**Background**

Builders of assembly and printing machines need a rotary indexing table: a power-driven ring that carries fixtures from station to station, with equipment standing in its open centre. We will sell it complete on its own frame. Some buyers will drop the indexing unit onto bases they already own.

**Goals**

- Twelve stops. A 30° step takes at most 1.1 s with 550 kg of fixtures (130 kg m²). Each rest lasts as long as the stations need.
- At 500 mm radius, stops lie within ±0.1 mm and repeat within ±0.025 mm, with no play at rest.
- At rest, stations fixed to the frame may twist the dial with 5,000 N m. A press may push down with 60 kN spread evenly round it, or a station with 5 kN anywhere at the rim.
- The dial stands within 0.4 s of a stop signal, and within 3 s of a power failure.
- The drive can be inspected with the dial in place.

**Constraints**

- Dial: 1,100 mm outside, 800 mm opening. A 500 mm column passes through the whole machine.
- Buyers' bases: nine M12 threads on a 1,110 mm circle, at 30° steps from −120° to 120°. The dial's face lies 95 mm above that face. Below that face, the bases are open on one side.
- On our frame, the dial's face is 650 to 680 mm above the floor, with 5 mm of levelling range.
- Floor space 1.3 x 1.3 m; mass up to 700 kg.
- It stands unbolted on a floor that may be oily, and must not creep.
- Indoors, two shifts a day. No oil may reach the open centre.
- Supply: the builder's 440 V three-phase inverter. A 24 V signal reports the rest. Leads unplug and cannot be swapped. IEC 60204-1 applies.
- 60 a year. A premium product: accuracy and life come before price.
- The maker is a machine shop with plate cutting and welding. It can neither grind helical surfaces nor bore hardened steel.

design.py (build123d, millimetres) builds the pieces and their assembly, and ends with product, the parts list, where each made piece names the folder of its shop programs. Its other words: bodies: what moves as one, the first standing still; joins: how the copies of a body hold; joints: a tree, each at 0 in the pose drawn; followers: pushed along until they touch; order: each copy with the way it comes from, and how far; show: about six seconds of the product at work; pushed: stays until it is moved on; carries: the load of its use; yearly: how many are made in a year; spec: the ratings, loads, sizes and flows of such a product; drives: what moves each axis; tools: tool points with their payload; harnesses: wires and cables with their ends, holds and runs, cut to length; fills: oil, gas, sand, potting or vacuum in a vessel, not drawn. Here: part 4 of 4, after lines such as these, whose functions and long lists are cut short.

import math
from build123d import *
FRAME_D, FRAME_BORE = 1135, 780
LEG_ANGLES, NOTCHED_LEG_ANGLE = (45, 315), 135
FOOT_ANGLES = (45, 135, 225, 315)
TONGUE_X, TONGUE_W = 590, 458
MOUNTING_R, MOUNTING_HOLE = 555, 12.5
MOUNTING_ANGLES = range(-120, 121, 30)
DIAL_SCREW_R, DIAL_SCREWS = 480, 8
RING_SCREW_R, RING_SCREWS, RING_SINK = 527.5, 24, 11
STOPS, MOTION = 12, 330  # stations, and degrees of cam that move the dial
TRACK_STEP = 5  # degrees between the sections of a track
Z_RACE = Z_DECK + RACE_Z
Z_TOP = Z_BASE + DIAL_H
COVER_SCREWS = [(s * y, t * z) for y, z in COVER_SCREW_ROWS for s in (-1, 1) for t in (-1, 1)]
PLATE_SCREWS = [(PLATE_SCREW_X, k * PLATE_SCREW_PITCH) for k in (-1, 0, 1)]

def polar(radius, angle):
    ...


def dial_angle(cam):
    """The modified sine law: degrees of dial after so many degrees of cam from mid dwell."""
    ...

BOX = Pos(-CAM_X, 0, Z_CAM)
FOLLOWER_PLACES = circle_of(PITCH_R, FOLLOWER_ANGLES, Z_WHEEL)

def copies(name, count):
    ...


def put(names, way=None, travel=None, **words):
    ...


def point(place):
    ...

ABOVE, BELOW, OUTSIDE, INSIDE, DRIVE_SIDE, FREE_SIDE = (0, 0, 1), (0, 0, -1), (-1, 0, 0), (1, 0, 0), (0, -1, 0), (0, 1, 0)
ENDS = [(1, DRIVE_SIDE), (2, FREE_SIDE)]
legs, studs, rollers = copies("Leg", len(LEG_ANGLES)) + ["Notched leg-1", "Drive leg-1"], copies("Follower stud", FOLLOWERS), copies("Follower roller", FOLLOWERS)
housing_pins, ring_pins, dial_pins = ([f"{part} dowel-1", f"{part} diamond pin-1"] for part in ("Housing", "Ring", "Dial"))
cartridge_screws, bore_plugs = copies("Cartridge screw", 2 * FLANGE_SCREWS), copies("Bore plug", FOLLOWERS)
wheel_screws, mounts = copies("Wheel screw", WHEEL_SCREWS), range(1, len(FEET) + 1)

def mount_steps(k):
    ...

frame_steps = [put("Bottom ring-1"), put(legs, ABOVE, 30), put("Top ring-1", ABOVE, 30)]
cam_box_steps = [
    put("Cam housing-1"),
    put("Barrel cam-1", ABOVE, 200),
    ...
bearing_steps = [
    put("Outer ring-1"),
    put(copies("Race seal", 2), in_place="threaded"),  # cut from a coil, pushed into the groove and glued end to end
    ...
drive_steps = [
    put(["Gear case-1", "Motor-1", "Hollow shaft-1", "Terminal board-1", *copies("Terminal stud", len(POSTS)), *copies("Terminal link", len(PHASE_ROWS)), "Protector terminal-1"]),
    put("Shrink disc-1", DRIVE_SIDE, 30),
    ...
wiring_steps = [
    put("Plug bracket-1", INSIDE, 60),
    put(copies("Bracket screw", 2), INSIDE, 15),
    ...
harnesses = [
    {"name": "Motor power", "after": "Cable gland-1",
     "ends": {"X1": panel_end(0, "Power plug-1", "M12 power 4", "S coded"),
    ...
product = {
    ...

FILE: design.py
    "joins": [
        *[[leg, ring, "weld"] for leg in legs for ring in ("Bottom ring-1", "Top ring-1")],  # MAG fillets
        *[[pin, "Cam housing-1", "press"] for pin in housing_pins],
        *[[pin, "Base plate-1", "press"] for pin in ring_pins],
        *[[part, "Inner ring-1", "press"] for part in ["Follower wheel-1", *dial_pins]],
        *[[part, "Follower wheel-1", "press"] for part in studs + bore_plugs],
        *[[f"Bearing cone-{k}", "Camshaft-1", "press"] for k, _ in ENDS],
        *[[f"{part}-{k}", f"Cartridge-{k}", "press"] for k, _ in ENDS for part in ("Bearing cup", "Shaft seal")],
        ["Plug pin-1", "Outer ring-1", "press"],
        *[[f"Mount pad-{k}", f"Mount base-{k}", "glue"] for k in mounts],  # nitrile contact adhesive
        ["Seal ring-1", "Base plate-1", "glue"],  # bedded in its groove with sealant
        ["Worm band-1", "Felt seal-1", "clamp"],
        ["Felt seal-1", "Seal ring-1", "press"],
        ["Shrink disc-1", "Hollow shaft-1", "clamp"],
        ["Hollow shaft-1", "Camshaft-1", "press"],
        ["Shrink disc cap-1", "Gear case-1", "press"],
    ],
    "joints": [
        {"name": "camshaft", "type": "hinge", "on": "frame", "moves": "cam", "at": point(BOX), "axis": [0, 1, 0]},
        {"name": "dial", "type": "hinge", "on": "frame", "moves": "dial", "at": [0, 0, Z_RACE], "axis": [0, 0, 1]},
        *[{"name": f"roller {k + 1}", "type": "hinge", "on": "dial", "moves": f"roller {k + 1}", "at": point(place), "axis": [0, 0, 1]} for k, place in enumerate(FOLLOWER_PLACES)],
    ],
    "followers": [{"joint": "dial", "between": [roller, "Barrel cam-1"], "pushed": True} for roller in rollers[::2]],
    # 0.75 kW at 60 rpm, less 4% in the gears. The inverter stops the shaft in each dwell, where the rib holds the dial.
    # Its quick stop takes 0.3 s and 9 degrees of dial at most, with 154 N m at the shaft. The dial lies level, so no weight turns it once it stands.
    "drives": [{"joint": "camshaft", "by": ["Gear case-1", "Hollow shaft-1"], "rated": 114, "peak": 200, "speed": 360, "brake": False}],
    "tools": [{"on": "Dial ring-1", "at": [0, 0, Z_TOP], "payload_kg": 640}],
    "carries": [{"on": ["Dial ring-1"], "newtons": 6280}],
    "fills": [{"in": "Cam housing-1", "of": "mineral oil", "litres": 5.5}],
    # The inverter and the controller stand apart, so the cables end under the cam box at three plugs, each of its own coding
    # Power: inverter, 440 V three-phase, 1.7 A -> X1 pins 1, 2, 3 -> 4 x 1.5 mm2 -> studs T1, T2, T3, with links T4-T7, T5-T8, T6-T9 for 440 V; X1 PE -> Earth screw-3.
    # Overload: inverter's enable, 24 V, 10 mA -> X2 pin 1 -> 2 x 0.75 mm2 -> Protector terminal-1 -> thermal protector in Motor-1 (opens at 140 C) -> X2 pin 2.
    # Signal: controller, 24 V, 0.2 A at most -> X3 -> 3 x 0.34 mm2 -> Proximity switch-1: pin 1 +24 V, pin 3 0 V, pin 4 "in dwell".
    # Earth: Motor-1 -> Earth lug-1 -> 4 mm2 -> Earth lug-2 -> Cam housing-1, and over bare faces to bracket, base plate and frame; the plant's bonding conductor goes under Earth screw-4.
    # Both motor cables are screened; each screen is clamped all round, in its gland and in its plug's shell.
    # In the cabinet, 6 A fuses and the inverter's current limit protect the power cable, and a 2 A fuse both 24 V cables.
    # The stop button and the fence's interlocks start the quick stop (1 kW and 150 J into the inverter's resistor); the safety relay cuts the torque after 0.5 s: stop category 1, IEC 60204-1.
    # After a trip or a mains failure the rated load coasts for 2 s at most, so the fence's gates stay locked for 3 s, also without power.
    "harnesses": harnesses,
    "order": [
        *[{"group": f"mount {k}", "steps": mount_steps(k)} for k in mounts],
        put([f"@mount {k}" for k in mounts]),
        {"group": "frame", "steps": frame_steps},
        put("@frame", ABOVE, 120),
        *[put(f"Mount nut-{k + 1}", path=[[0, 0, 100], [*polar(-150, a), 0]]) for k, a in enumerate(FOOT_ANGLES) if a in (*LEG_ANGLES, NOTCHED_LEG_ANGLE)],
        put("Mount nut-3", path=[[0, 0, 100], [-150, 0, 0]]),
        {"group": "cam box", "steps": cam_box_steps},
        put("@cam box", ABOVE, 230),
        put(copies("Mounting screw", len(MOUNTING_ANGLES)), ABOVE, 55),
        # To change a follower: dial off, jog it over this plug, take out its bore plug and screw, and drive the stud down with a brass drift. The bearing stays on its dowels.
        {"group": "service plug", "steps": [put("Service plug-1"), put("Sealing ring-1", ABOVE, 15)]},
        put("@service plug", path=[[0, 0, -150], [200, 0, 0]]),  # from the open centre, as a leg stands round its place
        put("Seal ring-1", ABOVE, 15),
        put("Felt seal-1", in_place="wound"),  # soaked in oil
        put("Worm band-1", ABOVE, 30),
        put(ring_pins, ABOVE, 25),
        {"group": "bearing", "steps": bearing_steps},
        put("@bearing", ABOVE, 75),  # on silicone sealant; the crests lead two rollers onto the dwell rib, and the weight seats them
        put(copies("Ring screw", RING_SCREWS), ABOVE, 65),
        put(dial_pins, ABOVE, 25),
        put("Dial ring-1", ABOVE, 30),
        put(copies("Dial screw", DIAL_SCREWS), ABOVE, 50),
        {"group": "cover", "steps": [put("Access cover-1"), put("Sight glass-1", OUTSIDE, 20), put("Sight glass nut-1", INSIDE, 15)]},
        put("@cover", OUTSIDE, 30),  # on silicone sealant
        put(copies("Cover screw", len(COVER_SCREWS)), OUTSIDE, 20),
        {"group": "drive", "steps": drive_steps},
        put("@drive", DRIVE_SIDE, 160),
        put(copies("Plate screw", len(PLATE_SCREWS)), DRIVE_SIDE, 35),
        put("Shrink disc cap-1", DRIVE_SIDE, 40),
        *wiring_steps,
    ],
    "show": [move for index in range(2) for move in (
        *[{"move": {"camshaft": 360 * index + a, "dial": dial_angle(360 * index + a)}, "seconds": TRACK_STEP / 120, "steady": True} for a in range(TRACK_STEP, 361, TRACK_STEP)],
        {"move": {"camshaft": 360 * (index + 1), "dial": dial_angle(360 * (index + 1))}, "seconds": 0.4})],
    "spec": {
        "size": [TONGUE_X + FRAME_D / 2, FRAME_D, Z_TOP],
        "grams": 620000,
        "volts": 440,
        "watts": 750,
        "work": [{"drive": "camshaft", "by": "motor", "out": "dial", "travel": 360 / STOPS, "newtons": 616000, "rated": 114000}],
        # Stations that hold the dial against more are fixed to the frame, which closes the loop.
        "loads": [{"joint": "dial", "newton_metres": 5990}, {"on": "Dial ring-1", "newtons": 72829, "way": [0, 0, -1]}],
        # the inner ring takes this dial or a customer's own
        "mates": [["Base plate-1", f"PCD {2 * MOUNTING_R}"], ["Inner ring-1", f"PCD {2 * DIAL_SCREW_R}"], ["Cam housing-1", "G3/8 port"], ["Camshaft-1", "KM 10 thread"],
                  ["Switch guard-1", "sensor bracket M12"], ["Power plug-1", "M12 male"], ["Protector plug-1", "M12 male"], ["Signal plug-1", "M12 male"]],
    },
}
